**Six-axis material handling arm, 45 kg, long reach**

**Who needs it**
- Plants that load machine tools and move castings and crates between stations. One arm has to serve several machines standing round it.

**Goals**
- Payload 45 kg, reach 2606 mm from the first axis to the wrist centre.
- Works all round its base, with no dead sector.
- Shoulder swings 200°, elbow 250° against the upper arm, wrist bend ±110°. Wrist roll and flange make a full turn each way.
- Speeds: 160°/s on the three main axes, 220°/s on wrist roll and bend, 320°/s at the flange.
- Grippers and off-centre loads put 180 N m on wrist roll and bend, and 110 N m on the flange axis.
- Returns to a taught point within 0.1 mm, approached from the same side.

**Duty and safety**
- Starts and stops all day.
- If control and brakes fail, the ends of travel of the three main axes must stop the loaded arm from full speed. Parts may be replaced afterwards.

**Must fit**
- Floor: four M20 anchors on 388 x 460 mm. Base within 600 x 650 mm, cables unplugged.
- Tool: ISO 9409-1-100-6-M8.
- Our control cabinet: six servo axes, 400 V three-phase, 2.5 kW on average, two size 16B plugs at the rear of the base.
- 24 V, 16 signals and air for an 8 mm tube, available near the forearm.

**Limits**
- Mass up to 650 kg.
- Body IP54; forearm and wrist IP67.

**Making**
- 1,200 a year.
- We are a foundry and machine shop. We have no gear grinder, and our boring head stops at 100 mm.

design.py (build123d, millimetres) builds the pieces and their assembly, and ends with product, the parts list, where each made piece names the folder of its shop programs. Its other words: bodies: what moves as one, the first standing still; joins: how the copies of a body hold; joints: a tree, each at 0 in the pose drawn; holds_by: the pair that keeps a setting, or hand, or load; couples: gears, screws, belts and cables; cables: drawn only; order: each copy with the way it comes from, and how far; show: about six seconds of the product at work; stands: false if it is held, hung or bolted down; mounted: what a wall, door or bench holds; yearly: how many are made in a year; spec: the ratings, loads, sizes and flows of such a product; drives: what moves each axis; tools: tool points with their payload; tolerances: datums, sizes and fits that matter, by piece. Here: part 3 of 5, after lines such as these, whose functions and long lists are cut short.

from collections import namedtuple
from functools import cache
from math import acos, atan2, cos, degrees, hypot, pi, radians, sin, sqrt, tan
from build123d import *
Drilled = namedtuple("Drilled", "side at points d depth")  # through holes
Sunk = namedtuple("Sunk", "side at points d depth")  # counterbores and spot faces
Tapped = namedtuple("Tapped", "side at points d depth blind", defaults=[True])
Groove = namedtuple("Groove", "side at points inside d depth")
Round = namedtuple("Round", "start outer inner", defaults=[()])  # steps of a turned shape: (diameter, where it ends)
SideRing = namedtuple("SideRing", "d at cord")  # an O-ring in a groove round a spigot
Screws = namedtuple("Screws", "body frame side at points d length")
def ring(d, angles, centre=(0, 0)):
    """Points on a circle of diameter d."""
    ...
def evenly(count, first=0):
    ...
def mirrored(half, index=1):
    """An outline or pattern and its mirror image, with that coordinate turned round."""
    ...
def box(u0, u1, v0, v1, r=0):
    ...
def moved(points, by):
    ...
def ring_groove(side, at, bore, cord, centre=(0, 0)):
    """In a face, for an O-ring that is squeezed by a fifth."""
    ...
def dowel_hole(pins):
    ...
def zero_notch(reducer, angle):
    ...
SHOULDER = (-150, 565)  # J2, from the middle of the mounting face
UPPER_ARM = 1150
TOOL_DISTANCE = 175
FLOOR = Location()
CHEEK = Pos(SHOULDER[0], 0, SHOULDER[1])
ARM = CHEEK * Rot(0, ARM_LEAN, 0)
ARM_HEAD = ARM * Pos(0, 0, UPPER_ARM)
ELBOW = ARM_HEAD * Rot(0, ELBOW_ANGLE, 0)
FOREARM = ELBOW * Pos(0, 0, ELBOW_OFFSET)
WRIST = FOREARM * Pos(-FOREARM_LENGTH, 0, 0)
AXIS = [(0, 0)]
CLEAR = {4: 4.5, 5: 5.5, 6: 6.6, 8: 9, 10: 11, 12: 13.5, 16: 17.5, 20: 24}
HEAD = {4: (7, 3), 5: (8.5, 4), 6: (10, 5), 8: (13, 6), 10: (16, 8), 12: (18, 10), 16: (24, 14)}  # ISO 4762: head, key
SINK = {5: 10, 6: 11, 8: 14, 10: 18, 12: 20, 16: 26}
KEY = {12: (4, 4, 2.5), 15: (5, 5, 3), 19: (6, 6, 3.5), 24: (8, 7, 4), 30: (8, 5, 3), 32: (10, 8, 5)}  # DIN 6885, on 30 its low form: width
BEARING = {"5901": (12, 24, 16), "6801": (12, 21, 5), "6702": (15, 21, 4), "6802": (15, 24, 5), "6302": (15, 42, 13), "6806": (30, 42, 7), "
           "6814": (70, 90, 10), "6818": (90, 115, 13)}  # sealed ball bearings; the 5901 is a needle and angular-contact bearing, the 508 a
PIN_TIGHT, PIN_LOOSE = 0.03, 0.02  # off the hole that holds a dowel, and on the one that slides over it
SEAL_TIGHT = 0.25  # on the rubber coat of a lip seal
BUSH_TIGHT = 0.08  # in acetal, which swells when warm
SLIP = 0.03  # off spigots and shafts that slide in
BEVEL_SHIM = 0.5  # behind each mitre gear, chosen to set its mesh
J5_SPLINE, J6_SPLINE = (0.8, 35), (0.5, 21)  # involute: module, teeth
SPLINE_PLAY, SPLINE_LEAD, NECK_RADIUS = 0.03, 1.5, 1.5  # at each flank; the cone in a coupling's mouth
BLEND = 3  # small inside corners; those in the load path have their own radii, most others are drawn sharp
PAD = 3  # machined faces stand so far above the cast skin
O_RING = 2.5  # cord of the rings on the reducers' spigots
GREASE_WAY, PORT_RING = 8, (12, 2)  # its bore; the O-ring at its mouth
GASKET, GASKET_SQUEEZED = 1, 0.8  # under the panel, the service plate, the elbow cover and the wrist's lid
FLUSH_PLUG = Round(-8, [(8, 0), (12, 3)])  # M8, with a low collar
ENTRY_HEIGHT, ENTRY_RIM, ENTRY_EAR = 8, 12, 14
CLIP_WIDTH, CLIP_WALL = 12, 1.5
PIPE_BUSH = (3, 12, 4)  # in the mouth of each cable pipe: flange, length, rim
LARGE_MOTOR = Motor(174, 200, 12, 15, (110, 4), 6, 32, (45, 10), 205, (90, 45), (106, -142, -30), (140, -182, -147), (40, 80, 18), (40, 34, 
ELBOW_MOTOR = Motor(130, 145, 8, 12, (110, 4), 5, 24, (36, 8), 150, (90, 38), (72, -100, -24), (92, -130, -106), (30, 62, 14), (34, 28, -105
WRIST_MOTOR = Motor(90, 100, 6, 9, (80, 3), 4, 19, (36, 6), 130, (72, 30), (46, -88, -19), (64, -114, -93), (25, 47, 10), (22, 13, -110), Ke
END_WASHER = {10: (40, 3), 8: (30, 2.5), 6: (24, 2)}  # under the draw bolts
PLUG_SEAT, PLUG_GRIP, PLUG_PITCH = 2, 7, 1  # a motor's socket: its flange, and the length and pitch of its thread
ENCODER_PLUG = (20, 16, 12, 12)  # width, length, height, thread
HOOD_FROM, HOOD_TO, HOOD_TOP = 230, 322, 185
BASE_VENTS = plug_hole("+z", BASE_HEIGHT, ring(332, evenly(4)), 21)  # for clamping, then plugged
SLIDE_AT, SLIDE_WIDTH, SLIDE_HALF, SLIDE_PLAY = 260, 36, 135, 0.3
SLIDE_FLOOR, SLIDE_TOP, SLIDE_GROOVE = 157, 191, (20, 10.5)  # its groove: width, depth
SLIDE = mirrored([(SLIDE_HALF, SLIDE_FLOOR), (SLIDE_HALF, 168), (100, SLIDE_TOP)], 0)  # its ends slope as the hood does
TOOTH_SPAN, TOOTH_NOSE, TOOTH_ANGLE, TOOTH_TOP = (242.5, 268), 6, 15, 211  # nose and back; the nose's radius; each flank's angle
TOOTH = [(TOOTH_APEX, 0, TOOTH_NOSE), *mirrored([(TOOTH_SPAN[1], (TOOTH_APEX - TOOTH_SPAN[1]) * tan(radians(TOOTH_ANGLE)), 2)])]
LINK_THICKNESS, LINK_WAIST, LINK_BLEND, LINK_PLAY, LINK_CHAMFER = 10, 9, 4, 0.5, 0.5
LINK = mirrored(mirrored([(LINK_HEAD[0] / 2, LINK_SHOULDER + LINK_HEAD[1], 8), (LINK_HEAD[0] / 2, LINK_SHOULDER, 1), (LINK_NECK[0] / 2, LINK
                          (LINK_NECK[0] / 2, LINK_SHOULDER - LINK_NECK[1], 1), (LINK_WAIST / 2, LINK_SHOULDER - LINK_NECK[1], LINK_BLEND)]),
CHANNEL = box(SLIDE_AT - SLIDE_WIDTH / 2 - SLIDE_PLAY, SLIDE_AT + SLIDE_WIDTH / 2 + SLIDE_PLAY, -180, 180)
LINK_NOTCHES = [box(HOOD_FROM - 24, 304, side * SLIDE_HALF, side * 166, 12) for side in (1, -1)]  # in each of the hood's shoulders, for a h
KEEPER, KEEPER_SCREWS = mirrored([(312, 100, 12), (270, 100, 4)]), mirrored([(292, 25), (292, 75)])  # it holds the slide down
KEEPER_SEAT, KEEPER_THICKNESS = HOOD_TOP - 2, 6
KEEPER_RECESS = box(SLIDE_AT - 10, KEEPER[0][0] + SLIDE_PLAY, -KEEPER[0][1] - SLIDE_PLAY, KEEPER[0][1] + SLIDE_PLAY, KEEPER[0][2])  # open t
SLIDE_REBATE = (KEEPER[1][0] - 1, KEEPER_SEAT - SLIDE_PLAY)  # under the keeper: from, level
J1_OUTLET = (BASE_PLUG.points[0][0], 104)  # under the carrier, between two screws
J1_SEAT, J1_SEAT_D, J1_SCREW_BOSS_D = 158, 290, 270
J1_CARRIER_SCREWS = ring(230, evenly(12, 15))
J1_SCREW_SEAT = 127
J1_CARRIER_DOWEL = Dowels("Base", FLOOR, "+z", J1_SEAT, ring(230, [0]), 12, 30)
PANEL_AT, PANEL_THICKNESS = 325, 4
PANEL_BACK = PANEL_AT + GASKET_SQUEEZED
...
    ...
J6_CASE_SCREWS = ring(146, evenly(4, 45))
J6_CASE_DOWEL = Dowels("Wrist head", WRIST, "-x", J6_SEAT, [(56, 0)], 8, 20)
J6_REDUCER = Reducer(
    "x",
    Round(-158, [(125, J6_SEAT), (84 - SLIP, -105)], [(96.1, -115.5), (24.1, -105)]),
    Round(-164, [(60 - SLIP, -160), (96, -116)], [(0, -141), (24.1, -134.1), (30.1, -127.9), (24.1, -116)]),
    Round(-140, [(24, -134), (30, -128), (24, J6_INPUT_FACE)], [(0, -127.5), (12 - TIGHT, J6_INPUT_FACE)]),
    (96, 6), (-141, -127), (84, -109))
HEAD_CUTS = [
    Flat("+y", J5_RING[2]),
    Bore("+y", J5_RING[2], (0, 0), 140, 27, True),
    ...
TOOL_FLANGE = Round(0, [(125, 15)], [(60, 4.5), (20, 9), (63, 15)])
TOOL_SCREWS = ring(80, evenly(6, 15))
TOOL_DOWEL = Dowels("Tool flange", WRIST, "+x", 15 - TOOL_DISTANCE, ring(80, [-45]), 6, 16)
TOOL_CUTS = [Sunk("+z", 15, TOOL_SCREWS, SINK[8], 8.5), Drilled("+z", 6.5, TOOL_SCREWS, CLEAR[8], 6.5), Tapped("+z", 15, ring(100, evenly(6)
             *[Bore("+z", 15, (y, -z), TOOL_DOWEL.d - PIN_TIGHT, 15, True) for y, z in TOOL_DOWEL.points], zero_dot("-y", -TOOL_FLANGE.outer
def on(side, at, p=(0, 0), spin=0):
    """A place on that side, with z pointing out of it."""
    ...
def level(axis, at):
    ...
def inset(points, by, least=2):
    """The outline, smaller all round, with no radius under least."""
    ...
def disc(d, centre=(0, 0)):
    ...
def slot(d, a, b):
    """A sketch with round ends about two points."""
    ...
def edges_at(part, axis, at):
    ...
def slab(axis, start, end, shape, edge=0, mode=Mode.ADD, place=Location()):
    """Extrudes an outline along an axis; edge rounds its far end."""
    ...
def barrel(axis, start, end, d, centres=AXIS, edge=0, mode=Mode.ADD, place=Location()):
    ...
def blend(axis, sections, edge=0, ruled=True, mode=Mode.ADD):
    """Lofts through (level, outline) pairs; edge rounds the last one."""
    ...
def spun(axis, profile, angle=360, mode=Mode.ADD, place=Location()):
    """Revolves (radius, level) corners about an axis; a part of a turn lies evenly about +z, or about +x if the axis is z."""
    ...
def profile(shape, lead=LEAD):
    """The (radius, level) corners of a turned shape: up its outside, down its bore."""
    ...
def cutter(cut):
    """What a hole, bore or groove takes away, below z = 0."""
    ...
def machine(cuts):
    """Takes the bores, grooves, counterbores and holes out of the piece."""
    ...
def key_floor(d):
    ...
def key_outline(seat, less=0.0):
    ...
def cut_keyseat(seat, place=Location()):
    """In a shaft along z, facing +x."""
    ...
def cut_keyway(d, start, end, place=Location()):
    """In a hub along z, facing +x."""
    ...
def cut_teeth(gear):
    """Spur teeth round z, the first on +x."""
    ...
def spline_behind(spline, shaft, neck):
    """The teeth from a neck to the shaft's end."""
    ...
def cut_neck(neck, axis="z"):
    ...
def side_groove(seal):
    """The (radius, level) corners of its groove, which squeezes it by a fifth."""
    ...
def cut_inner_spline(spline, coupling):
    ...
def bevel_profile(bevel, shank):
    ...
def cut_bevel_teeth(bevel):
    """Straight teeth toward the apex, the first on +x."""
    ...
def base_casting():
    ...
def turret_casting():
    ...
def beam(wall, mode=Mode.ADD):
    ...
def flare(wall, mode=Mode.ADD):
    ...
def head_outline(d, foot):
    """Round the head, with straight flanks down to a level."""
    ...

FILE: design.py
@cache
def arm_casting():
    with BuildPart() as arm:
        beam(0)
        flare(0)
        barrel("y", -60, HUB_FACE - PAD, HUB_GAP_D, mode=Mode.SUBTRACT)
        with BuildPart(mode=Mode.SUBTRACT):
            barrel("y", HUB_FLOOR, ARM_FACE, HUB_DISH_D)
            slab("y", HUB_FLOOR, ARM_FACE, box(-ARM_HALF, ARM_HALF, ARM_FROM - 0.5, 200), mode=Mode.SUBTRACT)
        spun("y", HUB_PLATE)
        with BuildPart():
            spun("y", HUB_CROWN, 2 * HUB_CROWN_ANGLE)
            spun("y", HUB_LIP, 2 * (HUB_CROWN_ANGLE + 2 * HUB_LIP_ANGLE))
            for sign in (1, -1):
                slab("z", 0, HUB_D, [(sign * u, *rest) for u, *rest in HUB_LIP_END], mode=Mode.SUBTRACT, place=Rot(0, sign * (HUB_CROWN_ANGLE + HUB_LIP_ANGLE), 0))
        barrel("y", HUB_FACE - PAD, HUB_FACE, HUB_SEAT_D)
        inside, outside, foot = HUB_TUBE[1] / 2, HUB_TUBE[0] / 2, HUB_TUBE[0] / 2 + 2 * HUB_TUBE_BLEND
        spun("y", [(inside, HUB_FLOOR + PAD), (foot, HUB_FLOOR + PAD), (foot, HUB_FLOOR), (outside, HUB_FLOOR, HUB_TUBE_BLEND), (outside, HUB_TUBE[2]), (inside, HUB_TUBE[2])])
        slab("y", HUB_FLOOR, ARM_NEAR + 2, NECK, 4)
        barrel("y", HUB_FLOOR + 4, HUB_BOSS[1], HUB_BOSS[0], HUB_BOSSES, 3)
        for x, z in HUB_BOSSES:
            slab("z", -6, 6, HUB_RIB, place=Rot(0, -degrees(atan2(z, x)), 0))
        slab("y", ARM_LUG_SIDES[1], ARM_LUG_SIDES[0], ARM_LUG, 4)
        blend("y", [(ARM_LUG_SIDES[1] + 1, inset(ARM_LUG, 1)), ARM_LUG_FOOT])
        slab("y", ARM_NEAR + 12, ARM_FACE, inset(LOWER_LID, -2))
        slab("y", ARM_NEAR + 20, ARM_FACE, head_outline(HEAD_D - 1, UPPER_PAD_FROM))
        blend("y", [UPPER_PAD_FOOT, (ARM_NEAR + 12, UPPER_PAD_EARS), (ARM_FACE, UPPER_PAD_EARS)])
        blend("z", UPPER_PAD_RAMP)
        barrel("y", ARM_FAR, HEAD_FACE, HEAD_SEAT_D, [(0, UPPER_ARM)])
        slab("y", ARM_FAR - 2, J3_LUG_TO, J3_LUG)
        with BuildPart(mode=Mode.SUBTRACT):
            beam(ARM_WALL)
            flare(FLARE_WALL)
            blend("y", ARM_LUG_ROOM)
            slab("y", -40, ARM_FACE, box(-140, 140, 0, ARM_FROM + 12), mode=Mode.SUBTRACT)
            barrel("y", -40, HUB_FLOOR, HUB_D - 12, mode=Mode.SUBTRACT)
            barrel("y", ARM_FAR, HEAD_SEAT - 2, HEAD_D, [(0, UPPER_ARM)], mode=Mode.SUBTRACT)
            barrel("y", ARM_NEAR + 14, ARM_FACE, 22, LOWER_LID_SCREWS + UPPER_LID_SCREWS, mode=Mode.SUBTRACT)
        barrel("y", HUB_FLOOR, HUB_TUBE[2] - 1, HUB_TUBE[1], mode=Mode.SUBTRACT)
        slab("y", HUB_FLOOR, ARM_NEAR + ARM_WALL + 2, box(-NECK_HALF[1], NECK_HALF[1], 0, 150), mode=Mode.SUBTRACT)
        slab("y", ARM_NEAR + 15, ARM_FACE - 1, LOWER_WINDOW, mode=Mode.SUBTRACT)
        barrel("y", ARM_NEAR + 25, ARM_FACE - 1, HEAD_ROOM, [(0, UPPER_ARM)], mode=Mode.SUBTRACT)
        barrel("y", HUB_FACE + 1, HUB_FLOOR - 1, HUB_CORE, mode=Mode.SUBTRACT)
        barrel("y", HEAD_FACE + 1, HEAD_SEAT - 3, HEAD_CORE, [(0, UPPER_ARM)], mode=Mode.SUBTRACT)
    return arm.part


@cache
def elbow_casting():
    pinions = at_j4(WRIST_MOTOR_PLACES)
    half, small = ELBOW_MOTOR.square / 2 + 1, WRIST_MOTOR.square / 2
    with BuildPart() as elbow:
        slab("y", BAY_SIDES[1] - PAD, BAY_SIDES[0], BAY, 5)
        slab("y", BAY_SIDES[1] - PAD, BAY_SIDES[1], BAY_MOUTH)
        barrel("y", J3_SEAT, J3_RING_TO, J3_SEAT_D, edge=6)
        slab("y", BAY_SIDES[1] - PAD, J3_SEAT + PAD, SADDLE)
        slab("x", GEARBOX_BACK - PAD, GEARBOX_LEVELS[1], SADDLE_SIDE)
        with BuildPart():
            slab("z", *SADDLE_END_LEVELS, SADDLE_END)
            slab("y", 0, GEARBOX[1][0], SADDLE, mode=Mode.INTERSECT)
        slab("z", BAY[5][1], *RISER_PAD)
        slab("y", BAY_POCKET + 6, J3_SEAT, J3_STOP_BOSS, place=Rot(0, -J3_STOP_ANGLE, 0))
        slab("x", BAY[0][0] + 2, SERVICE_AT, SERVICE_PLATE)
        blend("x", [(GEARBOX_BACK - PAD, GEARBOX), (GEARBOX_LEVELS[1], GEARBOX), (GEARBOX_LEVELS[0], GEARBOX_FRONT)])
        with BuildPart():
            height, width, arch = GEARBOX_RIB
            slab("x", GEARBOX_LEVELS[0] + 1, GEARBOX_LEVELS[0] - height, arch, 2)
            slab("x", GEARBOX_LEVELS[0] + 1, GEARBOX_LEVELS[0] - height, inset(arch, width), mode=Mode.SUBTRACT)
        barrel("x", J4_SEAT, GEARBOX_BACK - PAD - 1, J4_BOSS_D, [J4_CENTRE])
        barrel("x", GEARBOX_LEVELS[1], PINION_BUMP[1], PINION_BUMP[0], pinions[:2], 8)
        barrel("y", -SIDE_SPREAD, GEARBOX_INLET.at, 18, GEARBOX_INLET.points, 2)
        for y, z in pinions[:2]:
            slab("x", GEARBOX_BACK - PAD, GEARBOX_BACK, box(y - small, y + small, z - small, z + small, 8))
        slab("x", GEARBOX_BACK - PAD, J6_MOTOR_AT, moved(box(2 - small, small - 2, 2 - small, small - 2, 6), pinions[2]))
        barrel("x", GEARBOX_BACK - PAD, GEARBOX_BACK, 14, WRIST_COVER_SCREWS)
        with BuildPart(mode=Mode.SUBTRACT):  # the bay for the J3 motor and the harness
            slab("y", BAY_FLOOR, BAY_SIDES[1] - BAY_LEDGE, inset(BAY, ELBOW_WALL))
            slab("y", BAY_SIDES[1] - BAY_LEDGE, BAY_SIDES[1] + 1, inset(BAY_MOUTH, ELBOW_WALL))
            for pocket in BAY_POCKETS:
                slab("y", BAY_POCKET, BAY_FLOOR, inset(pocket, 0.5))
            barrel("y", J3_SEAT, BAY_FLOOR, J3_ROOM[0] + 2 * ELBOW_WALL, mode=Mode.SUBTRACT)
            barrel("y", J3_SEAT, J3_RING_TO, J3_SEAT_D, edge=6, mode=Mode.SUBTRACT)
            slab("y", BAY_POCKET, BAY_SIDES[1] - BAY_LEDGE, BULKHEAD, mode=Mode.SUBTRACT)
            barrel("y", J3_SEAT, BAY_FLOOR, J3_ROOM[1] + 2 * ELBOW_WALL, [J3_MOTOR_CENTRE], mode=Mode.SUBTRACT)
            slab("y", J3_BEARING_AT, J3_MOTOR_AT, moved(box(-half, half, -half, half, 10), J3_MOTOR_CENTRE), mode=Mode.SUBTRACT)
            barrel("y", J3_BEARING_AT, J3_MOTOR_AT, J3_PIPE_BOSS, mode=Mode.SUBTRACT)
            slab("y", J3_BEARING_AT, J3_MOTOR_AT, slot(ENTRY_EAR, *J3_ENTRY_SCREWS), mode=Mode.SUBTRACT)
            barrel("y", BAY_SIDES[1] + 1, BAY_POCKET - 1, BAY_SCREW_BOSS, BAY_SCREWS, mode=Mode.SUBTRACT)
            barrel("x", J4_SEAT, GEARBOX_BACK - PAD - 1, J4_BOSS_D - 6, [J4_CENTRE], mode=Mode.SUBTRACT)
        with BuildPart(mode=Mode.SUBTRACT):
            slab("z", *SADDLE_CORE, 9)
            barrel("y", J3_SEAT, BAY_FLOOR, J3_ROOM[0] + 2 * ELBOW_WALL, mode=Mode.SUBTRACT)
        barrel("y", J3_SEAT, J3_BEARING_AT, J3_ROOM[0], edge=5, mode=Mode.SUBTRACT)
        barrel("y", J3_RING_TO, J3_BEARING_AT, J3_ROOM[1], [J3_MOTOR_CENTRE], 3, Mode.SUBTRACT)
        barrel("y", J3_BEARING_AT - 1, J3_MOTOR_AT + 1, J3_PIPE_HOLE, mode=Mode.SUBTRACT)
        slab("x", SERVICE_AT - 1, BAY[0][0] + ELBOW_WALL + 1, SERVICE_WINDOW, mode=Mode.SUBTRACT)
        barrel("z", 100, RISER_PAD[0] + 1, CABLE_RISER[1], [CABLE_RISER[0]], mode=Mode.SUBTRACT)
        with BuildPart(mode=Mode.SUBTRACT):  # the wrist gearbox
            slab("x", *GEAR_ROOM, GEAR_ROOM_OUTLINE, 5)
            barrel("x", GEAR_ROOM[0], J4_SEAT - 1, J4_MOUTH, [J4_CENTRE])
            slab("y", -GEARBOX[1][0], GEARBOX[1][0], BACK_HAUNCH, mode=Mode.SUBTRACT)
            barrel("x", GEAR_ROOM[1], GEAR_ROOM[0], J6_WHEEL_ROOM, [J4_CENTRE], BLEND)
            for pinion, end in zip(pinions, PINION_ROOM[1:]):
                barrel("x", GEAR_ROOM[0], end, PINION_ROOM[0], [pinion], PINION_ROOM_BLEND)
            barrel("x", GEAR_ROOM[0] + 1, GEARBOX_LEVELS[0], GEAR_POST, GEAR_POSTS, mode=Mode.SUBTRACT)
            barrel("x", GEAR_ROOM[0] + 1, GEARBOX_LEVELS[0], 20, WRIST_COVER_SCREWS[1:3], mode=Mode.SUBTRACT)
            barrel("x", J4_SCREW_BOSS_TO, J4_SEAT, 16, at_j4(J4_CASE_SCREWS), mode=Mode.SUBTRACT)
            barrel("y", J3_SEAT, J3_SEAT + 41, 23, J3_STOP_SCREWS, 5, Mode.SUBTRACT)
    return elbow.part


@cache
def forearm_casting():
    with BuildPart() as forearm:
        spun("x", [(0, FOREARM_ROOT), *FOREARM_SKIN, (0, FOREARM_NOSE)])
        for x in FOREARM_PADS:
            slab("z", 40, FOREARM_PAD[1], moved(FOREARM_PAD[0], (x, 0)), 2)
            fillet(forearm.edges(Select.NEW), BLEND)
        with BuildPart(mode=Mode.PRIVATE) as flute:
            spun("x", FOREARM_FLUTE, FLUTE_SPAN)
            fillet([e for f in flute.faces().filter_by(GeomType.PLANE) if abs(f.normal_at().X) < 0.1 for e in f.edges()], BLEND)
        add([Rot(angle, 0, 0) * flute.part for angle in FLUTE_ANGLES], mode=Mode.SUBTRACT)
        spun("x", [(0, FOREARM_NOSE), *FOREARM_ROOM, (0, FOREARM_ROOT)], mode=Mode.SUBTRACT)
    return forearm.part


@cache
def wrist_body_casting():
    with BuildPart() as body:
        barrel("y", J5_FLANGE[2], J5_FLANGE[1], J5_FLANGE[0], edge=3)
        barrel("y", J5_FLANGE[1], J5_RIM[1], J5_RIM[0], edge=3)
        for middle, span in J5_POCKETS:
            spun("y", J5_POCKET, span, Mode.SUBTRACT, Rot(0, 90 - middle, 0))
        barrel("y", J5_FLANGE[1], WRIST_HUB[1], WRIST_HUB[0], edge=4)
        blend("x", [(x, box(-w / 2 + 0.5, w / 2 - 0.5, -h / 2, h / 2, r)) for x, w, h, r in WRIST_NECK], ruled=False)
        blend("x", WRIST_CHEEKS)
        with BuildPart():
            barrel("x", WRIST_FLANGE[2], WRIST_FLANGE[1], WRIST_FLANGE[0], edge=2)
            for angle in FLUTE_ANGLES:
                spun("x", WRIST_FLANGE_POCKET, WRIST_POCKET_SPAN, Mode.SUBTRACT, Rot(angle, 0, 0))
        spun("x", BEVEL_ROOM, mode=Mode.SUBTRACT)
    return body.part


@cache
def wrist_head_casting():
    with BuildPart() as head:
        blend("y", [*HEAD_BRIDGE, (J5_RING[1] + 2, HEAD_BRIDGE[-1][1])])
        barrel("y", HEAD_BRIDGE[0][0], J5_RING[1], HEAD_BRIDGE_ROOM, mode=Mode.SUBTRACT)
        barrel("y", J5_RING[2], J5_RING[1], J5_RING[0], edge=2)
        slab("y", J5_RING[2] - PAD, J5_RING[1] + 1, HEAD_WEB)
        slab("x", J6_SEAT, HEAD_PLATE[1], HEAD_PLATE[0], 3)
        slab("y", HEAD_BOX[0], HEAD_BOX[1], box(J6_SEAT - 1, 0, -CASE_NOTCH, CASE_NOTCH), mode=Mode.SUBTRACT)
        slab("y", HEAD_BOX[1], CASE_SEAT_TO, CASE_SEAT, 3)
        barrel("y", HEAD_BOX[1], HEAD_NOSE[1], HEAD_NOSE[0], [FRONT_AXIS], 4)
        barrel("x", HEAD_PLATE[1], FRONT_AXIS[0], HEAD_NOSE[0] - 2)
        d, half, (x, y) = HEAD_PLUG_BOSS
        slab("z", -half, half, slot(d, (x, y), (HEAD_PLATE[1] - 2, y)))
    return head.part


@cache
def gear_case_casting():
    with BuildPart() as case:
        slab("y", *HEAD_BOX, HEAD_LID)
        slab("y", CASE_RELIEF[0], HEAD_BOX[1], CASE_RELIEF[1], mode=Mode.SUBTRACT)
    return case.part


@cache
def j3_stop_casting():
    (nose, foot, back), (under, top) = J3_STOP_SPAN, J3_STOP_LEVELS
    with BuildPart() as stop:
        slab("y", -J3_STOP_WIDTH / 2, J3_STOP_WIDTH / 2, [(foot, 0), (back, 0), (back, top, BLEND), (nose, top), (nose, under), (foot, under, BLEND)])
    return stop.part


def cup(shape, rim, corner=None):
    """A flanged cover; a corner of its crown may be filled out."""
    way = 1 if shape.top > shape.rim else -1
    with BuildPart() as cover:
        slab(shape.axis, shape.rim, shape.flange, rim, 1.5)
        blend(shape.axis, [(shape.flange - way, shape.foot), (shape.top, shape.crown)], shape.edge)
        flange = next(f for f in cover.faces() if f.inner_wires())
        fillet(flange.inner_wires()[0].edges(), 2)
        if corner:
            slab(shape.axis, shape.flange - way, shape.top, corner, BLEND)
        blend(shape.axis, [(shape.rim - way, inset(shape.foot, COVER_WALL)), (shape.top - way * COVER_WALL, inset(shape.crown, COVER_WALL, 3))], 2.5, mode=Mode.SUBTRACT)
    add(cover.part)


@cache
def turret_cover_casting():
    with BuildPart() as cover:
        cup(TURRET_COVER, inset(TURRET_COVER.foot, -COVER_FLANGE))
        for wall, mode in ((0, Mode.ADD), (COVER_WALL, Mode.SUBTRACT)):
            hood = moved(ENCODER_HOOD, SHOULDER)
            blend("y", [(TURRET_COVER.top - 2 - wall, inset(hood, wall - 2)), (ENCODER_HOOD_TOP - wall, inset(hood, wall))], 8 - wall, mode=mode)
        slab("z", 400, TURRET_COVER_FOOT, box(-300, 0, 0, 300), mode=Mode.SUBTRACT)
    return cover.part


@cache
def duct_casting():
    with BuildPart() as duct:
        slab("y", DUCT_AT, DUCT_TOP, DUCT)
        slab("y", DUCT_TOP - 1, DUCT_AT - DUCT_FLOOR, inset(DUCT, DUCT_RIM), 2, Mode.SUBTRACT)
        barrel("y", DUCT_AT + 1, DUCT_TOP, 96, [SHOULDER], mode=Mode.SUBTRACT)
        barrel("y", DUCT_AT + 1, DUCT_TOP, TUNNEL_BORE, [TUNNEL[1][1]], mode=Mode.SUBTRACT)
    return duct.part


@cache
def duct_cover_casting():
    with BuildPart() as cover:
        cup(DUCT_COVER._replace(foot=inset(DUCT, COVER_FLANGE + 0.5, 10), crown=inset(DUCT, COVER_FLANGE + 3, 10)), DUCT, DUCT_CORNER)
    return cover.part


@cache
def elbow_cover_casting():
    with BuildPart() as cover:
        cup(ELBOW_COVER._replace(foot=inset(BAY_MOUTH, COVER_FLANGE + 1, 7)), BAY_MOUTH)
    return cover.part


@cache
def wrist_cover_casting():
    with BuildPart() as cover:
        for wall, mode in ((0, Mode.ADD), (WRIST_COVER_WALL, Mode.SUBTRACT)):
            with BuildPart(mode=mode):
                blend("x", [(GEARBOX_BACK - wall, inset(WRIST_COVER_RIM, wall)), (125, moved(inset(WRIST_COVER_RIM, wall + 2), (0, -2)))])
                slab("y", -160, 160, inset(WRIST_COVER_END, -wall), mode=Mode.SUBTRACT)
                if wall:
                    for y, z in WRIST_COVER_SCREWS:
                        slab("x", GEARBOX_BACK - wall, GEARBOX_BACK + 22, box(y - 7, y + 7, *((z - 7, 310) if z > 200 else (110, z + 7)), 6), mode=Mode.SUBTRACT)
                    boss, depth = WRIST_COVER_PORT_BOSS
                    for sign in (1, -1):
                        barrel("y", sign * GEARBOX[1][0], sign * (GEARBOX[1][0] - depth), boss, WRIST_COVER_PORT_PLACES, 2, Mode.SUBTRACT)
        (x, y), d = CABLE_RISER
        slab("z", RISER_PAD[0], RISER_PAD[0] + 2 * WRIST_COVER_WALL, box(GEARBOX_BACK - 30, x + d / 2, y - d / 2, y + d / 2, 20), mode=Mode.SUBTRACT)
    return cover.part


def machined(casting, cuts):
    with BuildPart() as piece:
        add(casting)
        machine(cuts)
    return piece.part


@cache
def make_base():
    with BuildPart() as base:
        add(machined(base_casting(), BASE_CUTS))
        for room in (CHANNEL, *LINK_NOTCHES):
            slab("z", SLIDE_FLOOR, HOOD_TOP + 1, room, mode=Mode.SUBTRACT)
        slab("z", KEEPER_SEAT, HOOD_TOP + 1, KEEPER_RECESS, mode=Mode.SUBTRACT)
    return base.part


@cache
def make_turret():
    with BuildPart() as turret:
        add(machined(turret_casting(), TURRET_CUTS))
        for place in J2_STOPS:
            add(place * cutter(CAN_THREAD), mode=Mode.SUBTRACT)
    return turret.part


@cache
def make_upper_arm():
    return machined(arm_casting(), ARM_CUTS)


@cache
def make_elbow_housing():
    return machined(elbow_casting(), ELBOW_CUTS)


@cache
def make_forearm():
    with BuildPart() as forearm:
        add(machined(forearm_casting(), FOREARM_CUTS))
        cut_neck(NOSE_RELIEF, "x")
    return forearm.part


@cache
def make_wrist_body():
    return machined(wrist_body_casting(), WRIST_BODY_CUTS)


@cache
def make_wrist_head():
    return machined(wrist_head_casting(), HEAD_CUTS)


@cache
def make_wrist_gear_case():
    return machined(gear_case_casting(), CASE_CUTS)


@cache
def make_j3_stop():
    return machined(j3_stop_casting(), J3_STOP_CUTS)


@cache
def make_turret_cover():
    return machined(turret_cover_casting(), TURRET_COVER_CUTS)


@cache
def make_cable_duct():
    return machined(duct_casting(), DUCT_CUTS)


@cache
def make_duct_cover():
    return machined(duct_cover_casting(), DUCT_COVER_CUTS)


@cache
def make_elbow_cover():
    return machined(elbow_cover_casting(), ELBOW_COVER_CUTS)


@cache
def make_wrist_motor_cover():
    return machined(wrist_cover_casting(), WRIST_COVER_CUTS)


# ================================================================ turned, milled and cut pieces
def turned(shape, gear=None, cuts=(), keyseats=(), keyway=None, neck=None):
    """A piece along z, with its teeth, holes and keyways."""
    with BuildPart() as piece:
        spun("z", profile(shape))
        if neck:
            cut_neck(neck)
        if gear:
            cut_teeth(gear)
        machine(cuts)
        for seat in keyseats:
            cut_keyseat(seat)
        if keyway:
            cut_keyway(keyway, shape.start, shape.outer[-1][1])
    return piece.part


def bevel_gear(bevel, shank, keyseat=None, keyway=None, spline=None, neck=None, cuts=()):
    """A mitre gear along z, with its apex at the origin."""
    with BuildPart() as piece:
        spun("z", bevel_profile(bevel, shank))
        cut_bevel_teeth(bevel)
        machine(cuts)
        if spline:
            cut_neck(neck)
            cut_teeth(spline_behind(spline, shank, neck))
        if keyseat:
            cut_keyseat(keyseat)
        if keyway:
            cut_keyway(keyway, 0, shank.outer[-1][1])
    return piece.part


def coupling(shape, spline):
    with BuildPart() as piece:
        spun("z", profile(shape, SPLINE_LEAD))
        cut_inner_spline(spline, shape)
    return piece.part

def pipe_cuts(pipe, points, d):
    return [Drilled("-z", pipe.start, points, CLEAR[d], pipe.outer[0][1] - pipe.start)]


def make_j1_pipe():
    return turned(J1_PIPE, cuts=pipe_cuts(J1_PIPE, J1_PIPE_SCREWS, 6))


def make_j3_pipe():
    return turned(J3_PIPE, cuts=pipe_cuts(J3_PIPE, J3_PIPE_SCREWS, 5))


def make_j1_centre_gear():
    return turned(J1_WHEEL, J1_WHEEL_GEAR, J1_WHEEL_CUTS)


def make_j3_centre_gear():
    return turned(J3_WHEEL, J3_WHEEL_GEAR, J3_WHEEL_CUTS)


def make_j1_pinion():
    return turned(J1_PINION, J1_PINION_GEAR, keyway=LARGE_MOTOR.shaft)


def make_j3_pinion():
    return turned(J3_PINION, J3_PINION_GEAR, keyway=ELBOW_MOTOR.shaft)


def make_j4_pinion():
    return turned(J4_PINION, J4_PINION_GEAR, keyway=WRIST_MOTOR.shaft)


@cache
def make_short_pinion():
    return turned(SHORT_PINION, SHORT_PINION_GEAR, keyway=WRIST_MOTOR.shaft)


def make_j4_wheel():
    return turned(J4_WHEEL, J4_WHEEL_GEAR, J4_WHEEL_CUTS)


def make_j5_wheel():
    return turned(J5_WHEEL, J5_WHEEL_GEAR, keyway=30)


def make_j6_wheel():
    return turned(J6_WHEEL, J6_WHEEL_GEAR, keyway=15)


def make_cross_wheel():
    return turned(CROSS_WHEEL, CROSS_GEAR, [PULLER_HOLES], keyway=15)


def make_front_wheel():
    return turned(FRONT_WHEEL, FRONT_GEAR, [PULLER_HOLES], keyway=15)


def make_j5_shaft():
    with BuildPart() as shaft:
        add(turned(J5_SHAFT, spline_behind(J5_SPLINE, J5_SHAFT, J5_SHAFT_NECK), keyseats=[J5_SHAFT_KEY], neck=J5_SHAFT_NECK))
        barrel("z", *SNAP_RING_GROOVE, SNAP_RING.groove, mode=Mode.SUBTRACT)
    return shaft.part


def make_j6_shaft():
    return turned(J6_SHAFT, spline_behind(J6_SPLINE, J6_SHAFT, J6_SHAFT_NECK), keyseats=[J6_SHAFT_KEY], neck=J6_SHAFT_NECK)


def make_j5_coupling():
    return coupling(J5_COUPLING, J5_SPLINE)


def make_j6_coupling():
    return coupling(J6_COUPLING, J6_SPLINE)


def make_cross_sleeve():
    return turned(CROSS_SLEEVE)


def make_j5_sleeve():
    return turned(J5_SLEEVE)


def make_j6_sleeve():
    return turned(J6_SLEEVE)


def make_wrist_spacer():
    return turned(WRIST_SPACER)


def make_wrist_pilot():
    with BuildPart() as pilot:
        spun("z", profile(WRIST_PILOT))
        for seal in PILOT_RINGS:
            spun("z", side_groove(seal), mode=Mode.SUBTRACT)
    return pilot.part


def make_forearm_adapter():
    return turned(ADAPTER, cuts=ADAPTER_CUTS)


def make_tool_flange():
    return turned(TOOL_FLANGE, cuts=TOOL_CUTS)


def make_j5_bevel_shaft():
    return bevel_gear(LARGE_PINION, J5_BEVEL_SHAFT, spline=J5_SPLINE, neck=J5_BEVEL_NECK)


def make_j5_bevel_gear():
    return bevel_gear(LARGE_BEVEL, J5_BEVEL, keyway=15)


def make_j6_bevel_shaft():
    return bevel_gear(SMALL_BEVEL, J6_BEVEL_SHAFT, spline=J6_SPLINE, neck=J6_BEVEL_NECK)


@cache
def make_cross_bevel():
    return bevel_gear(SMALL_PINION, CROSS_BEVEL, CROSS_KEY, cuts=[DRAW_THREAD])


def make_j6_bevel_gear():
    return bevel_gear(SMALL_BEVEL, J6_BEVEL, J6_INPUT_KEY)


def stop_bar_blank():
    with BuildPart() as bar:
        slab("x", STOP_AT, STOP_AT - STOP_THICKNESS, STOP_BAR)
        slab("x", STOP_AT, STOP_AT - STOP_THICKNESS, STOP_SLOT, mode=Mode.SUBTRACT)
    return bar.part


def make_stop_bar():
    return machined(stop_bar_blank(), STOP_CUTS)


def make_stop_dog():
    width, reach, thickness, _ = STOP_DOG
    with BuildPart() as dog:
        slab("z", 0, thickness, slot(width, (width / 2 - reach, 0), (0, 0)))
        barrel("z", 0, thickness, STOP_EYE, mode=Mode.SUBTRACT)
    return dog.part


def plate(shape, thickness, holes=(), window=None):
    """Flat, on z = 0; holes are (diameter, points) pairs."""
    with BuildPart() as piece:
        slab("z", 0, thickness, shape)
        if window:
            slab("z", 0, thickness, window, mode=Mode.SUBTRACT)
        for d, points in holes:
            barrel("z", 0, thickness, d, points, mode=Mode.SUBTRACT)
    return piece.part


def make_stop_slide():
    inner, outer = SLIDE_AT - SLIDE_WIDTH / 2, SLIDE_AT + SLIDE_WIDTH / 2
    with BuildPart() as slide:
        slab("x", inner, outer, SLIDE)
        slab("z", SLIDE_TOP, TOOTH_TOP, TOOTH)
        slab("y", -SLIDE_HALF, SLIDE_HALF, box(SLIDE_REBATE[0], outer, SLIDE_REBATE[1], SLIDE_TOP), mode=Mode.SUBTRACT)
        slab("y", -SLIDE_HALF, SLIDE_HALF, moved(box(-SLIDE_GROOVE[0] / 2, SLIDE_GROOVE[0] / 2, 0, SLIDE_GROOVE[1]), (SLIDE_AT, SLIDE_FLOOR)), mode=Mode.SUBTRACT)
    return slide.part


def make_stop_link():
    with BuildPart() as link:
        slab("z", 0, LINK_THICKNESS, LINK)
        chamfer(edges_at(link.part, "z", 0) + edges_at(link.part, "z", LINK_THICKNESS), LINK_CHAMFER)
    return link.part


def make_stop_keeper():
    return plate(KEEPER, KEEPER_THICKNESS, [(CLEAR[10], KEEPER_SCREWS)])


@cache
def make_crush_can():
    return turned(CAN, cuts=[CAN_HOLE])


@cache
def make_crush_cap():
    return turned(CAP, cuts=[CAP_THREAD])


def make_lower_arm_lid():
    return plate(LOWER_LID, LID_THICKNESS, [(CLEAR[6], LOWER_LID_SCREWS)])


def make_upper_arm_lid():
    return plate(head_outline(HEAD_D - 4, UPPER_LID_FROM), LID_THICKNESS, [(CLEAR[6], UPPER_LID_SCREWS), (LID_PLUG[0], [UPPER_LID_PLUG])])


def make_service_plate():
    return plate(SERVICE_PLATE, PANEL_THICKNESS, [(CLEAR[6], SERVICE_SCREWS), (PORT_THREAD + 0.5, SERVICE_PORTS)])


def make_wrist_gear_lid():
    return plate(HEAD_LID, HEAD_LID_THICKNESS, [(CLEAR[5], HEAD_LID_SCREWS)])


def make_wrist_gasket():
    return plate(HEAD_LID, GASKET, [(CLEAR[5], HEAD_LID_SCREWS), *[(d, [centre]) for d, centre in CASE_ROOMS]])


def make_panel_gasket():
    return plate(PANEL, GASKET, [(CLEAR[6], PANEL_SCREWS)], PANEL_WINDOW)


def make_service_gasket():
    return plate(SERVICE_PLATE, GASKET, [(CLEAR[6], SERVICE_SCREWS)], SERVICE_WINDOW)


def make_elbow_gasket():
    return plate(BAY_MOUTH, GASKET, [(CLEAR[6], BAY_SCREWS)], inset(BAY_MOUTH, COVER_FLANGE + 1))


def make_wrist_cover_seal():
    return plate(WRIST_COVER_RIM, WRIST_COVER_SEAL[0], window=inset(WRIST_COVER_RIM, WRIST_COVER_SEAL[1]))


def make_riser_seal():
    return plate(RISER_SEAL[1], RISER_SEAL[0], [(CABLE_RISER[1], [CABLE_RISER[0]])])


@cache
def make_j3_stop_pad():
    return plate(J3_STOP_PAD[1], J3_STOP_PAD[0])


def make_j5_lid():
    return plate(disc(J5_LID[0]), J5_LID[1], [(CLEAR[5], J5_LID_SCREWS)])


def panel_windows():
    return [*[moved(inset(SOCKET_BODY, -0.5), p) for p in SOCKET_PLACES], moved(inset(BATTERY_BODY, -0.5), BATTERY_PLACE)]


def panel_taps():
    return [q for p in SOCKET_PLACES for q in moved(SOCKET_SCREWS, p)] + moved(BATTERY_SCREWS, BATTERY_PLACE)


def make_connector_panel():
    with BuildPart() as panel:
        add(plate(PANEL, PANEL_THICKNESS, [(CLEAR[6], PANEL_SCREWS), (4, panel_taps()), (PORT_THREAD + 0.5, [AIR_INLET])]))
        for window in panel_windows():
            slab("z", 0, PANEL_THICKNESS, window, mode=Mode.SUBTRACT)
    return panel.part


# ================================================================ bought parts
def hexagon(across):
    return ring(across / cos(pi / 6), evenly(6))


@cache
def make_screw(d, length):
    head, key = HEAD[d]
    with BuildPart() as screw:
        spun("z", [(0, -length), (d / 2 - 0.6, -length), (d / 2, 0.6 - length), (d / 2, 0), (head / 2, 0), (head / 2, 0.9 * d), (head / 2 - 0.1 * d, d), (0, d)])
        slab("z", 0.45 * d, d, hexagon(key), mode=Mode.SUBTRACT)
    return screw.part


@cache
def make_ring(bore, outside, width):
    with BuildPart() as piece:
        spun("z", profile(Round(0, [(outside, width)], [(bore, width)]), 0.3))
    return piece.part


@cache
def make_key(seat):
    with BuildPart() as key:
        slab("x", key_floor(seat.d), key_floor(seat.d) + KEY[seat.d][1], key_outline(seat, 0.02))
    return key.part


@cache
def make_bearing_ring(name, inner):
    """The outer ring is drawn with its balls and seals."""
    bore, outside, width = BEARING[name]
    land, rim, a, b = (bore + 0.32 * (outside - bore)) / 2, (outside - 0.32 * (outside - bore)) / 2, 0.35 * width, 0.65 * width
    track = land - 0.06 * (outside - bore)
    with BuildPart() as piece:
        if inner:
            spun("z", [(bore / 2, 0.3), (bore / 2 + 0.3, 0), (land, 0), (land, a), (track, a), (track, b), (land, b), (land, width), (bore / 2 + 0.3, width), (bore / 2, width - 0.3)])
        else:
            spun("z", [(rim, 0), (outside / 2 - 0.3, 0), (outside / 2, 0.3), (outside / 2, width - 0.3), (outside / 2 - 0.3, width), (rim, width), (rim, width - 0.3), (land + 0.02, width - 0.3),
                       (land + 0.02, b - 0.02), (track + 0.02, b - 0.02), (track + 0.02, a + 0.02), (land + 0.02, a + 0.02), (land + 0.02, 0.3), (rim, 0.3)])
    return piece.part


def make_lip_seal(bore, outside, width):
    rim, wall = (outside + SEAL_TIGHT) / 2, min(2, width / 3.5)
    with BuildPart() as seal:
        spun("z", [(rim, 0), (rim, width), (bore / 2 + 0.3 * wall, width), (bore / 2 - 0.3, 0.75 * wall), (bore / 2 + wall, wall / 2), (bore / 2 + 1.2 * wall, width - wall),
                   (outside / 2 - wall, width - wall), (outside / 2 - wall, 0)])
    return seal.part


@cache
def make_guide_bush():
    return turned(GUIDE_BUSH)


def make_pipe_bush(pipe, bore):
    """With a rounded mouth; its flange lies under z = 0."""
    (flange, length, rim), seat = PIPE_BUSH, (pipe.inner[0][0] + BUSH_TIGHT) / 2
    with BuildPart() as bush:
        spun("z", [(bore / 2, -flange, flange), (seat + rim, -flange), (seat + rim, 0), (seat, 0), (seat, length - 1), (seat - 0.5, length), (bore / 2, length, 1)])
    return bush.part


@cache
def make_dowel(d, length):
    with BuildPart() as pin:
        spun("z", profile(Round(0, [(d, length)]), d / 10))
    return pin.part


def make_diamond_pin(d, length):
    """Its head bears on two lands, toward +y and -y."""
    relief = [(0.3 * d, 0), *mirrored([(0.1 * d, d / 2), (d, d / 2)])]
    with BuildPart() as pin:
        spun("z", profile(Round(0, [(d, length / 2), (d - SLIP, length)]), d / 10))
        for spin in (0, 180):
            slab("z", length / 2, length, relief, mode=Mode.SUBTRACT, place=Rot(0, 0, spin))
    return pin.part


def make_shim(bore):
    return make_ring(bore + 0.1, SHIMS[bore], BEVEL_SHIM)


@cache
def make_buffer():
    with BuildPart() as buffer:
        barrel("z", 0, BUFFER[1], BUFFER[0], edge=4)
        barrel("z", -BUFFER_STUD, 0, CAP_THREAD.d)
    return buffer.part


def make_stop_pin():
    return turned(Round(0, [STOP_PIN]))


@cache
def make_circlip(clip):
    with BuildPart() as piece:
        spun("z", box(clip.bore / 2, clip.groove / 2, 0, clip.thickness))
        slab("z", 0, clip.thickness, box(0, clip.groove, -clip.gap / 2, clip.gap / 2), mode=Mode.SUBTRACT)
    return piece.part


def make_cable_entry(entry):
    screws = ring(entry.ears, evenly(2, entry.angle))
    with BuildPart() as piece:
        barrel("z", 0, ENTRY_HEIGHT, entry.bore + 2 * ENTRY_RIM)
        slab("z", 0, ENTRY_HEIGHT, slot(ENTRY_EAR, *screws))
        barrel("z", 0, ENTRY_HEIGHT, entry.bore, mode=Mode.SUBTRACT)
        barrel("z", 0, ENTRY_HEIGHT, CLEAR[5], screws, mode=Mode.SUBTRACT)
    return piece.part


def make_cable_clip(clip):
    """It stands on z = 0; the harness runs along y."""
    with BuildPart() as piece:
        spun("z", profile(Round(-clip.stud, [(6, 0), (10, clip.stand)])))
        barrel("y", -CLIP_WIDTH / 2, CLIP_WIDTH / 2, clip.bore + 2 * CLIP_WALL, [(0, clip.stand)])
        barrel("y", -CLIP_WIDTH / 2, CLIP_WIDTH / 2, clip.bore, [(0, clip.stand)], mode=Mode.SUBTRACT)
    return piece.part


@cache
def make_plug(d, length):
    """A screw plug with a collar."""
    with BuildPart() as plug:
        spun("z", profile(Round(-length, [(d, 0), (1.4 * d, 0.5 * d)])))
        slab("z", 0, d, hexagon(d / 2), mode=Mode.SUBTRACT)
    return plug.part


@cache
def make_flush_plug():
    with BuildPart() as plug:
        spun("z", profile(FLUSH_PLUG))
        slab("z", -2, FLUSH_PLUG.outer[1][1], hexagon(4), mode=Mode.SUBTRACT)
    return plug.part


def make_lid_plug():
    with BuildPart() as plug:
        spun("z", [(0, -5), (LID_PLUG[0] / 2 - 0.5, -5), (LID_PLUG[0] / 2 + 0.6, -LID_THICKNESS - 0.1), (LID_PLUG[0] / 2, -LID_THICKNESS - 0.1), (LID_PLUG[0] / 2, 0), (LID_PLUG[1] / 2, 0), (LID_PLUG[1] / 2, 2, 1.5), (0, 2)])
    return plug.part


def make_port(d, height, way=0):
    """A bulkhead fitting: a socket with its cap, or a coupling with a way through."""
    with BuildPart() as port:
        spun("z", profile(Round(-PORT_LENGTH, [(PORT_THREAD, 0), (d, height)]), 1.5))
        barrel("z", -PORT_LENGTH, -4, 9, mode=Mode.SUBTRACT)
        if way:
            barrel("z", -4, height, way, mode=Mode.SUBTRACT)
    return port.part


@cache
def make_port_nut():
    with BuildPart() as nut:
        slab("z", 0, 5, hexagon(24))
        barrel("z", 0, 5, PORT_THREAD, mode=Mode.SUBTRACT)
    return nut.part


def panel_unit(flange, body, screws, out, deep):
    with BuildPart() as piece:
        slab("z", 0, 4, flange)
        slab("z", -deep, out, body, 2)
        barrel("z", 0, 4, CLEAR[4], screws, mode=Mode.SUBTRACT)
    return piece.part


@cache
def make_socket():
    with BuildPart() as socket:
        add(panel_unit(SOCKET_FLANGE, SOCKET_BODY, SOCKET_SCREWS, 22, SOCKET_DEPTH))
        slab("z", 8, 22, [(-13, -36), (13, -36), (13, 30), (7, 36), (-13, 36)], mode=Mode.SUBTRACT)
    return socket.part


def make_battery_box():
    return panel_unit(BATTERY_FLANGE, BATTERY_BODY, BATTERY_SCREWS, 10, BATTERY_DEPTH)


# Servo motors: z runs out along the shaft from the flange.
def motor_bearings(m):
    return [-m.bearing[2] - 2, 2 - m.length]


def octagon(m):
    half = m.square / 2 - 1
    cut = 2 * half - (m.circle - HEAD[m.screw][0] - 2) / sqrt(2)  # room for the screws
    return mirrored([(half, half - cut, 3), (half - cut, half, 3), (cut - half, half, 3), (-half, half - cut, 3)])


def motor_groove(m):
    return ring_groove("+z", 0, *m.seal)


def stator_d(m):
    return m.square - 14


def power_socket(m):
    """Where its thread begins, along the motor, and its diameter."""
    return m.square / 2 + PLUG_SEAT, m.socket[2], round(0.7 * m.socket[0])


def encoder_socket(m):
    return m.cap[0] / 2 + PLUG_SEAT, 2 - m.length - m.cap[1] / 2, ENCODER_PLUG[3]


def socket_place(socket):
    return on("+x", socket[0], (0, socket[1]))


def keyed(d):
    """The insert of a socket: one corner is cut off."""
    half = d / 4
    return [(-half, -half), (half, -half), (half, 0), (0, half), (-half, half)]


def add_socket(socket):
    barrel("z", 0, PLUG_GRIP, socket[2], place=socket_place(socket))
    slab("z", 0, PLUG_GRIP, keyed(socket[2]), mode=Mode.SUBTRACT, place=socket_place(socket))


@cache
def make_lead_plug(width, length, height, thread):
    """An angled plug on z = 0; its union nut is not drawn apart"""
    with BuildPart() as plug:
        slab("z", 0, height, box(-width / 2, width / 2, -length / 2, length / 2, 4), 3)
        barrel("z", 0, PLUG_GRIP + 2, thread, mode=Mode.SUBTRACT)
        slab("z", 1, PLUG_GRIP + 2, inset(keyed(thread), 0.2))
    return plug.part


def power_plug(m):
    size, height, _ = m.socket
    return socket_place(power_socket(m)) * make_lead_plug(size, size, height - PLUG_SEAT, power_socket(m)[2])


def encoder_plug(m):
    return socket_place(encoder_socket(m)) * make_lead_plug(*ENCODER_PLUG)


@cache
def make_motor_housing(m):
    half, (size, _, place), (bore, outside, width) = m.square / 2, m.socket, m.bearing
    with BuildPart() as housing:
        slab("z", -m.flange, 0, box(-half, half, -half, half, 0.09 * m.square))
        slab("z", -m.flange, -m.length, octagon(m), 2)
        spun("z", profile(Round(-1, [(m.spigot[0] - SLIP, m.spigot[1])])))
        slab("x", half - 2, half + PLUG_SEAT, box(-size / 2, size / 2, place - size / 2, place + size / 2, 4))
        add_socket(power_socket(m))
        barrel("z", -m.flange, 0, CLEAR[m.screw], ring(m.circle, evenly(4, 45)), mode=Mode.SUBTRACT)
        barrel("z", -m.length, m.spigot[1], bore + 0.2, mode=Mode.SUBTRACT)
        for at in motor_bearings(m):
            barrel("z", at, at + width, outside, mode=Mode.SUBTRACT)
        barrel("z", m.rotor[1] - 3, m.rotor[2] + 3, stator_d(m), mode=Mode.SUBTRACT)
        barrel("z", m.brake[1], m.brake[2], m.brake[0], mode=Mode.SUBTRACT)
        barrel("z", motor_bearings(m)[1] + width, motor_bearings(m)[0], bore + 8, mode=Mode.SUBTRACT)
        machine([motor_groove(m)])
    return housing.part


@cache
def make_motor_stator(m):
    return turned(Round(m.rotor[1] - 3, [(stator_d(m), m.rotor[2] + 3)], [(m.rotor[0] + 1.4, m.rotor[2] + 3)]))


@cache
def make_motor_brake(m):
    return turned(Round(m.brake[1], [(m.brake[0], m.brake[2])], [(m.bearing[0] + 6.1, m.brake[2])]))


def rotor_cuts(m):
    return [Tapped("+z", m.end[0], AXIS, m.end[1], 2 * m.end[1])]


@cache
def make_motor_rotor(m):
    bore, _, width = m.bearing
    front, back = motor_bearings(m)
    steps = [(10, -m.length + 1), (bore - 0.02, back + width + 0.02), (bore + 6, m.rotor[1]), (m.rotor[0], m.rotor[2]), (bore + 6, front - 0.02), (bore - 0.02, m.shoulder), (m.shaft - 0.02, m.end[0])]
    return turned(Round(-m.length - 14, steps), cuts=rotor_cuts(m), keyseats=[m.key])


@cache
def make_encoder(m):
    d, length = m.cap
    with BuildPart() as encoder:
        barrel("z", -m.length, -m.length - length, d, edge=6)
        slab("x", 0, d / 2 + PLUG_SEAT, box(-10, 10, -m.length - length + 9, -m.length - 5, 3))
        add_socket(encoder_socket(m))
        barrel("z", -m.length, -m.length - 15, 10.2, mode=Mode.SUBTRACT)
    return encoder.part


# Cycloidal reducers, each on the axis of its joint. Their cranks, discs and own lip seals are not drawn
def race_steps(r):
    """Bore and outside of a main bearing."""
    return r.race[0] - r.race[1], r.race[0] + r.race[1] / 2


def make_reducer_case(r, cuts=(), flange=None):
    with BuildPart() as case:
        spun(r.axis, profile(r.case))
        if flange:
            slab(r.axis, *flange)
            barrel(r.axis, flange[0] - 1, r.case.inner[0][1], r.case.inner[0][0], mode=Mode.SUBTRACT)
            barrel(r.axis, flange[0], flange[1] + 1, r.case.inner[1][0], mode=Mode.SUBTRACT)
        for at in r.bearings:
            barrel(r.axis, at, at + r.race[1], race_steps(r)[1], mode=Mode.SUBTRACT)
        spun(r.axis, side_groove(SideRing(*r.seal, O_RING)), mode=Mode.SUBTRACT)
        machine(cuts)
    return case.part


def make_reducer_carrier(r, cuts, tube=None):
    with BuildPart() as carrier:
        spun(r.axis, profile(r.carrier))
        if tube:
            spun(r.axis, profile(tube))
        for at in r.bearings:
            spun(r.axis, box(race_steps(r)[0] / 2 - 0.02, r.race[0], at - 0.02, at + r.race[1] + 0.02), mode=Mode.SUBTRACT)
        machine(cuts)
    return carrier.part

def make_reducer_input(r, cuts=(), keyseat=None, keyway=None):
    with BuildPart() as shaft:
        spun(r.axis, profile(r.input))
        machine(cuts)
        if keyseat:
            cut_keyseat(*keyseat)
        if keyway:
            cut_keyway(*keyway)
    return shaft.part


def make_main_bearing(r):
    return make_ring(*race_steps(r), r.race[1])


@cache
def make_o_ring(d, cord):
    """For a spigot of that diameter."""
    with BuildPart() as seal:
        Torus(d / 2 - 0.3 * cord, cord / 2)
    return seal.part


def make_face_ring(groove):
    """The O-ring of a groove whose mouth is on z = 0."""
    cord = groove.depth / 0.8
    with BuildPart() as seal:
        with Locations((0, 0, cord / 2 - groove.depth)):
            Torus((groove.inside + groove.d) / 4, cord / 2)
    return seal.part


def port_groove(r, outlet):
    return ring_groove("-" + r.axis, r.carrier.outer[0][1], *PORT_RING, outlet)


def grease_way(r, outlet):
    """Through a carrier, from a ring groove that gathers the grease at any angle."""
    (_, face), (_, back) = r.carrier.outer
    circle = 2 * hypot(*outlet)
    return [Groove("+" + r.axis, back, AXIS, circle - GREASE_WAY - 2, circle + GREASE_WAY + 2, 3), Drilled("+" + r.axis, back, [outlet], GREASE_WAY, back - face), port_groove(r, outlet)]


def grease_holes(r, outlet):
    """In a case's back wall."""
    (_, inside), (_, back) = r.case.inner
    return Drilled("+" + r.axis, back, ring(2 * hypot(*outlet), evenly(3)), GREASE_WAY, back - inside)


J1_PIPE_GROOVE, J3_PIPE_GROOVE = ring_groove("-z", J1_PIPE.outer[0][1], 74, 2), ring_groove("-y", J3_PIPE.outer[0][1], 58, 2)
J4_CARRIER_GROOVE, J5_CARRIER_GROOVE = ring_groove("-x", ADAPTER_AT, 80, 2), ring_groove("-y", J5_FLANGE[2], 80, 2)
J5_LID_GROOVE = ring_groove("+y", J5_REDUCER.case.outer[-1][1], 100, 2)
J1_CASE_CUTS = [Sunk("-z", J1_REDUCER.case.start, J1_CASE_SCREWS, SINK[12], 14), Drilled("+z", TURRET_SEAT, J1_CASE_SCREWS, CLEAR[12], 90), dowel_hole(J1_CASE_DOWEL), zero_notch(J1_REDUCER, 90),
                grease_holes(J1_REDUCER, J1_OUTLET)]
J1_CARRIER_CUTS = [Tapped("-z", J1_SEAT, J1_CARRIER_SCREWS, 16, 27), Tapped("-z", J1_PIPE.outer[0][1], J1_PIPE_SCREWS, 6, 14), J1_PIPE_GROOVE, dowel_hole(J1_CARRIER_DOWEL),
                   *grease_way(J1_REDUCER, J1_OUTLET)]
J1_INPUT_CUTS = [Tapped("+z", J1_WHEEL_AT, J1_WHEEL_SCREWS, 8, 16)]
J2_CASE_CUTS = [Drilled("+y", CHEEK_FACE, J2_CASE_SCREWS, CLEAR[12], 22), dowel_hole(J2_CASE_DOWEL), zero_notch(J2_REDUCER, 270), grease_holes(J2_REDUCER, J2_OUTLET)]
J2_CARRIER_CUTS = [Tapped("-y", HUB_FACE, HUB_SCREWS, 12, 22), Tapped("-y", HUB_FACE, HUB_LARGE_SCREWS, 16, 27), dowel_hole(HUB_DOWEL), *grease_way(J2_REDUCER, J2_OUTLET)]
J3_CASE_CUTS = [Drilled("+y", J3_SEAT, J3_CASE_SCREWS, CLEAR[10], 20), dowel_hole(J3_CASE_DOWEL), zero_notch(J3_REDUCER, 90), grease_holes(J3_REDUCER, J3_OUTLET)]
J3_CARRIER_CUTS = [Tapped("-y", HEAD_FACE, J3_CARRIER_SCREWS, 12, 23), Tapped("-y", J3_PIPE.outer[0][1], J3_PIPE_SCREWS, 5, 13), J3_PIPE_GROOVE, dowel_hole(J3_CARRIER_DOWEL),
                   *grease_way(J3_REDUCER, J3_OUTLET)]
J3_INPUT_CUTS = [Tapped("+y", J3_WHEEL_AT, J3_WHEEL_SCREWS, 6, J3_WHEEL_AT - J3_REDUCER.input.outer[2][1], False)]
J4_CASE_CUTS = [Drilled("+x", J4_SEAT, J4_CASE_SCREWS, CLEAR[8], 18), dowel_hole(J4_CASE_DOWEL), zero_notch(J4_REDUCER, 90)]
J4_CARRIER_CUTS = [Tapped("-x", ADAPTER_AT, J4_CARRIER_SCREWS, 8, 16), J4_CARRIER_GROOVE, dowel_hole(ADAPTER_DOWEL), J4_CLIP_GROOVE]
J4_INPUT_CUTS = [Tapped("+x", -154, J4_WHEEL_SCREWS, 5, 14)]
J5_CASE_CUTS = [Drilled("-y", J5_RING[2], J5_CASE_SCREWS, CLEAR[6], 10), Tapped("+y", J5_REDUCER.case.outer[-1][1], J5_LID_SCREWS, 5, 8), J5_LID_GROOVE,
                Drilled("-y", J5_RING[2], J5_CASE_DOWEL.points, J5_CASE_DOWEL.d + PIN_LOOSE, 10)]
J5_CARRIER_CUTS = [Tapped("-y", J5_FLANGE[2], J5_CARRIER_SCREWS, 8, 15), J5_CARRIER_GROOVE, dowel_hole(J5_CARRIER_DOWEL)]
J6_CASE_CUTS = [Drilled("+x", J6_SEAT, J6_CASE_SCREWS, CLEAR[10], 20), dowel_hole(J6_CASE_DOWEL), zero_notch(J6_REDUCER, 90)]
J6_CARRIER_CUTS = [Tapped("-x", 15 - TOOL_DISTANCE, [(y, -z) for y, z in TOOL_SCREWS], 8, 15), dowel_hole(TOOL_DOWEL)]


# ================================================================ places
def mesh_spin(side, offset, wheel, pinion, wheel_spin=0):
    """How a pinion at that offset from its wheel is turned, so that the teeth mesh."""
    toward = degrees(atan2(offset[1] * (1 if side in ("+x", "-y", "+z") else -1), offset[0]))
    return toward + 180 + 180 / pinion + (toward - wheel_spin) * wheel / pinion


CROSS_SPIN = 180 / CROSS_GEAR.teeth
J6_SPIN = 180 / SMALL_BEVEL.teeth - CROSS_SPIN
J5_BEVEL_PLACE = on("+y", 0, spin=180 / LARGE_BEVEL.teeth)
J6_BEVEL_PLACE = on("-x", FRONT_AXIS[0], spin=180 / SMALL_BEVEL.teeth)
J5_PINION_PLACE, J6_PINION_PLACE = WRIST * on("+x", 0), WRIST * on("+x", 0, spin=J6_SPIN)
CROSS_PLACES = [WRIST * on("-y", 0, spin=CROSS_SPIN), WRIST * on("-y", 0, FRONT_AXIS)]
J5_SHAFT_PLACE, J6_SHAFT_PLACE = FOREARM * on("-x", WHEELS_AT[1]), FOREARM * on("-x", WHEELS_AT[2], spin=-J6_SPIN)
J2_MOTOR_PLACE = on("-y", CHEEK_BACK, spin=-90)

# The six motors, and their rotors as the gears turn them.
MOTORS = [LARGE_MOTOR, LARGE_MOTOR, ELBOW_MOTOR, WRIST_MOTOR, WRIST_MOTOR, WRIST_MOTOR]
HOUSINGS = [on("-z", J1_MOTOR_AT, J1_MOTOR_CENTRE, -90 - J1_MOTOR_ANGLE), CHEEK * J2_MOTOR_PLACE, ELBOW * on("-y", J3_MOTOR_AT, J3_MOTOR_CENTRE, 180),
            *[FOREARM * on("-x", x, p, spin) for x, p, spin in zip(WRIST_MOTOR_FACES, WRIST_MOTOR_PLACES, (0, 180, 90))]]
ROTORS = [on("-z", J1_MOTOR_AT, J1_MOTOR_CENTRE, mesh_spin("-z", J1_MOTOR_CENTRE, J1_WHEEL_GEAR.teeth, J1_PINION_GEAR.teeth)), CHEEK * J2_MOTOR_PLACE,
          ELBOW * on("-y", J3_MOTOR_AT, J3_MOTOR_CENTRE, mesh_spin("-y", J3_MOTOR_CENTRE, J3_WHEEL_GEAR.teeth, J3_PINION_GEAR.teeth)),
          *[FOREARM * on("-x", x, p, mesh_spin("-x", p, *teeth, spin)) for x, p, teeth, spin in zip(WRIST_MOTOR_FACES, WRIST_MOTOR_PLACES, WRIST_MESHES, (0, 0, -J6_SPIN))]]
PINIONS = [J1_PINION, None, J3_PINION, J4_PINION, SHORT_PINION, SHORT_PINION]
SMALL_PLUGS = [*[CHEEK * on("+y", CHEEK_BACK - PAD, p) for p in J2_PLUGS], *[ELBOW * on("+x", GEARBOX_BACK - PAD, p) for p in GEARBOX_PLUGS],
               *[ELBOW * on("+y", BAY_FLOOR, p) for p in J3_PLUGS], ELBOW * on(GEARBOX_INLET.side, GEARBOX_INLET.at, *GEARBOX_INLET.points),
               ARM * on("-y", HUB_SEAT, J2_OUTLET), ARM_HEAD * on("-y", HEAD_SEAT, J3_OUTLET)]
FLUSH_PLUGS = [(body, frame, cut, p) for body, frame, cuts in [("forearm", WRIST, WRIST_PLUGS), ("wrist head", WRIST, HEAD_PLUGS + CASE_PLUGS), ("base", FLOOR, BASE_VENTS), ("elbow", ELBOW, WRIST_COVER_PORTS + GEARBOX_VENT)]
               for cut in cuts if isinstance(cut, Tapped) for p in cut.points]
DUCT_CLIP_SPIN = degrees(atan2(*[a - b for a, b in zip(*DUCT_RUN)][::-1])) + 90
SERVICE_PLACE, PANEL_PLACE = ELBOW * Location(level("x", SERVICE_FACE)), Location(level("x", PANEL_BACK))
J3_STOP_PLACE = ELBOW * on("-y", J3_SEAT, spin=J3_STOP_ANGLE)
J6_BEARING_AT = SNAP_RING_GROOVE[1]  # in the J5 shaft


def pinion_place(k):
    return ROTORS[k] * Pos(0, 0, MOTORS[k].shoulder)


def washer_place(k):
    return pinion_place(k) * Pos(0, 0, PINIONS[k].inner[0][1])


def end_washer(k):
    d = MOTORS[k].end[1]
    return washer_place(k) * make_ring(d + 0.5, *END_WASHER[d])


def draw_bolt(body, k, length):
    return Screws(body, washer_place(k), "+z", END_WASHER[MOTORS[k].end[1]][1], AXIS, MOTORS[k].end[1], length)


# Class 12.9; on and in aluminium they are tightened as 8.8. Screws and plugs whose holes open into a gear room are set with sealant.
# The screws of the forearm's two flanges bear on bare, turned faces and are set with thread lock.
SCREWS = {
    "J1 carrier screw": Screws("base", FLOOR, "-z", J1_SCREW_SEAT, J1_CARRIER_SCREWS, 16, 55),
    "J1 pipe screw, thread lock": Screws("base", FLOOR, "-z", J1_PIPE.start, J1_PIPE_SCREWS, 6, 16),
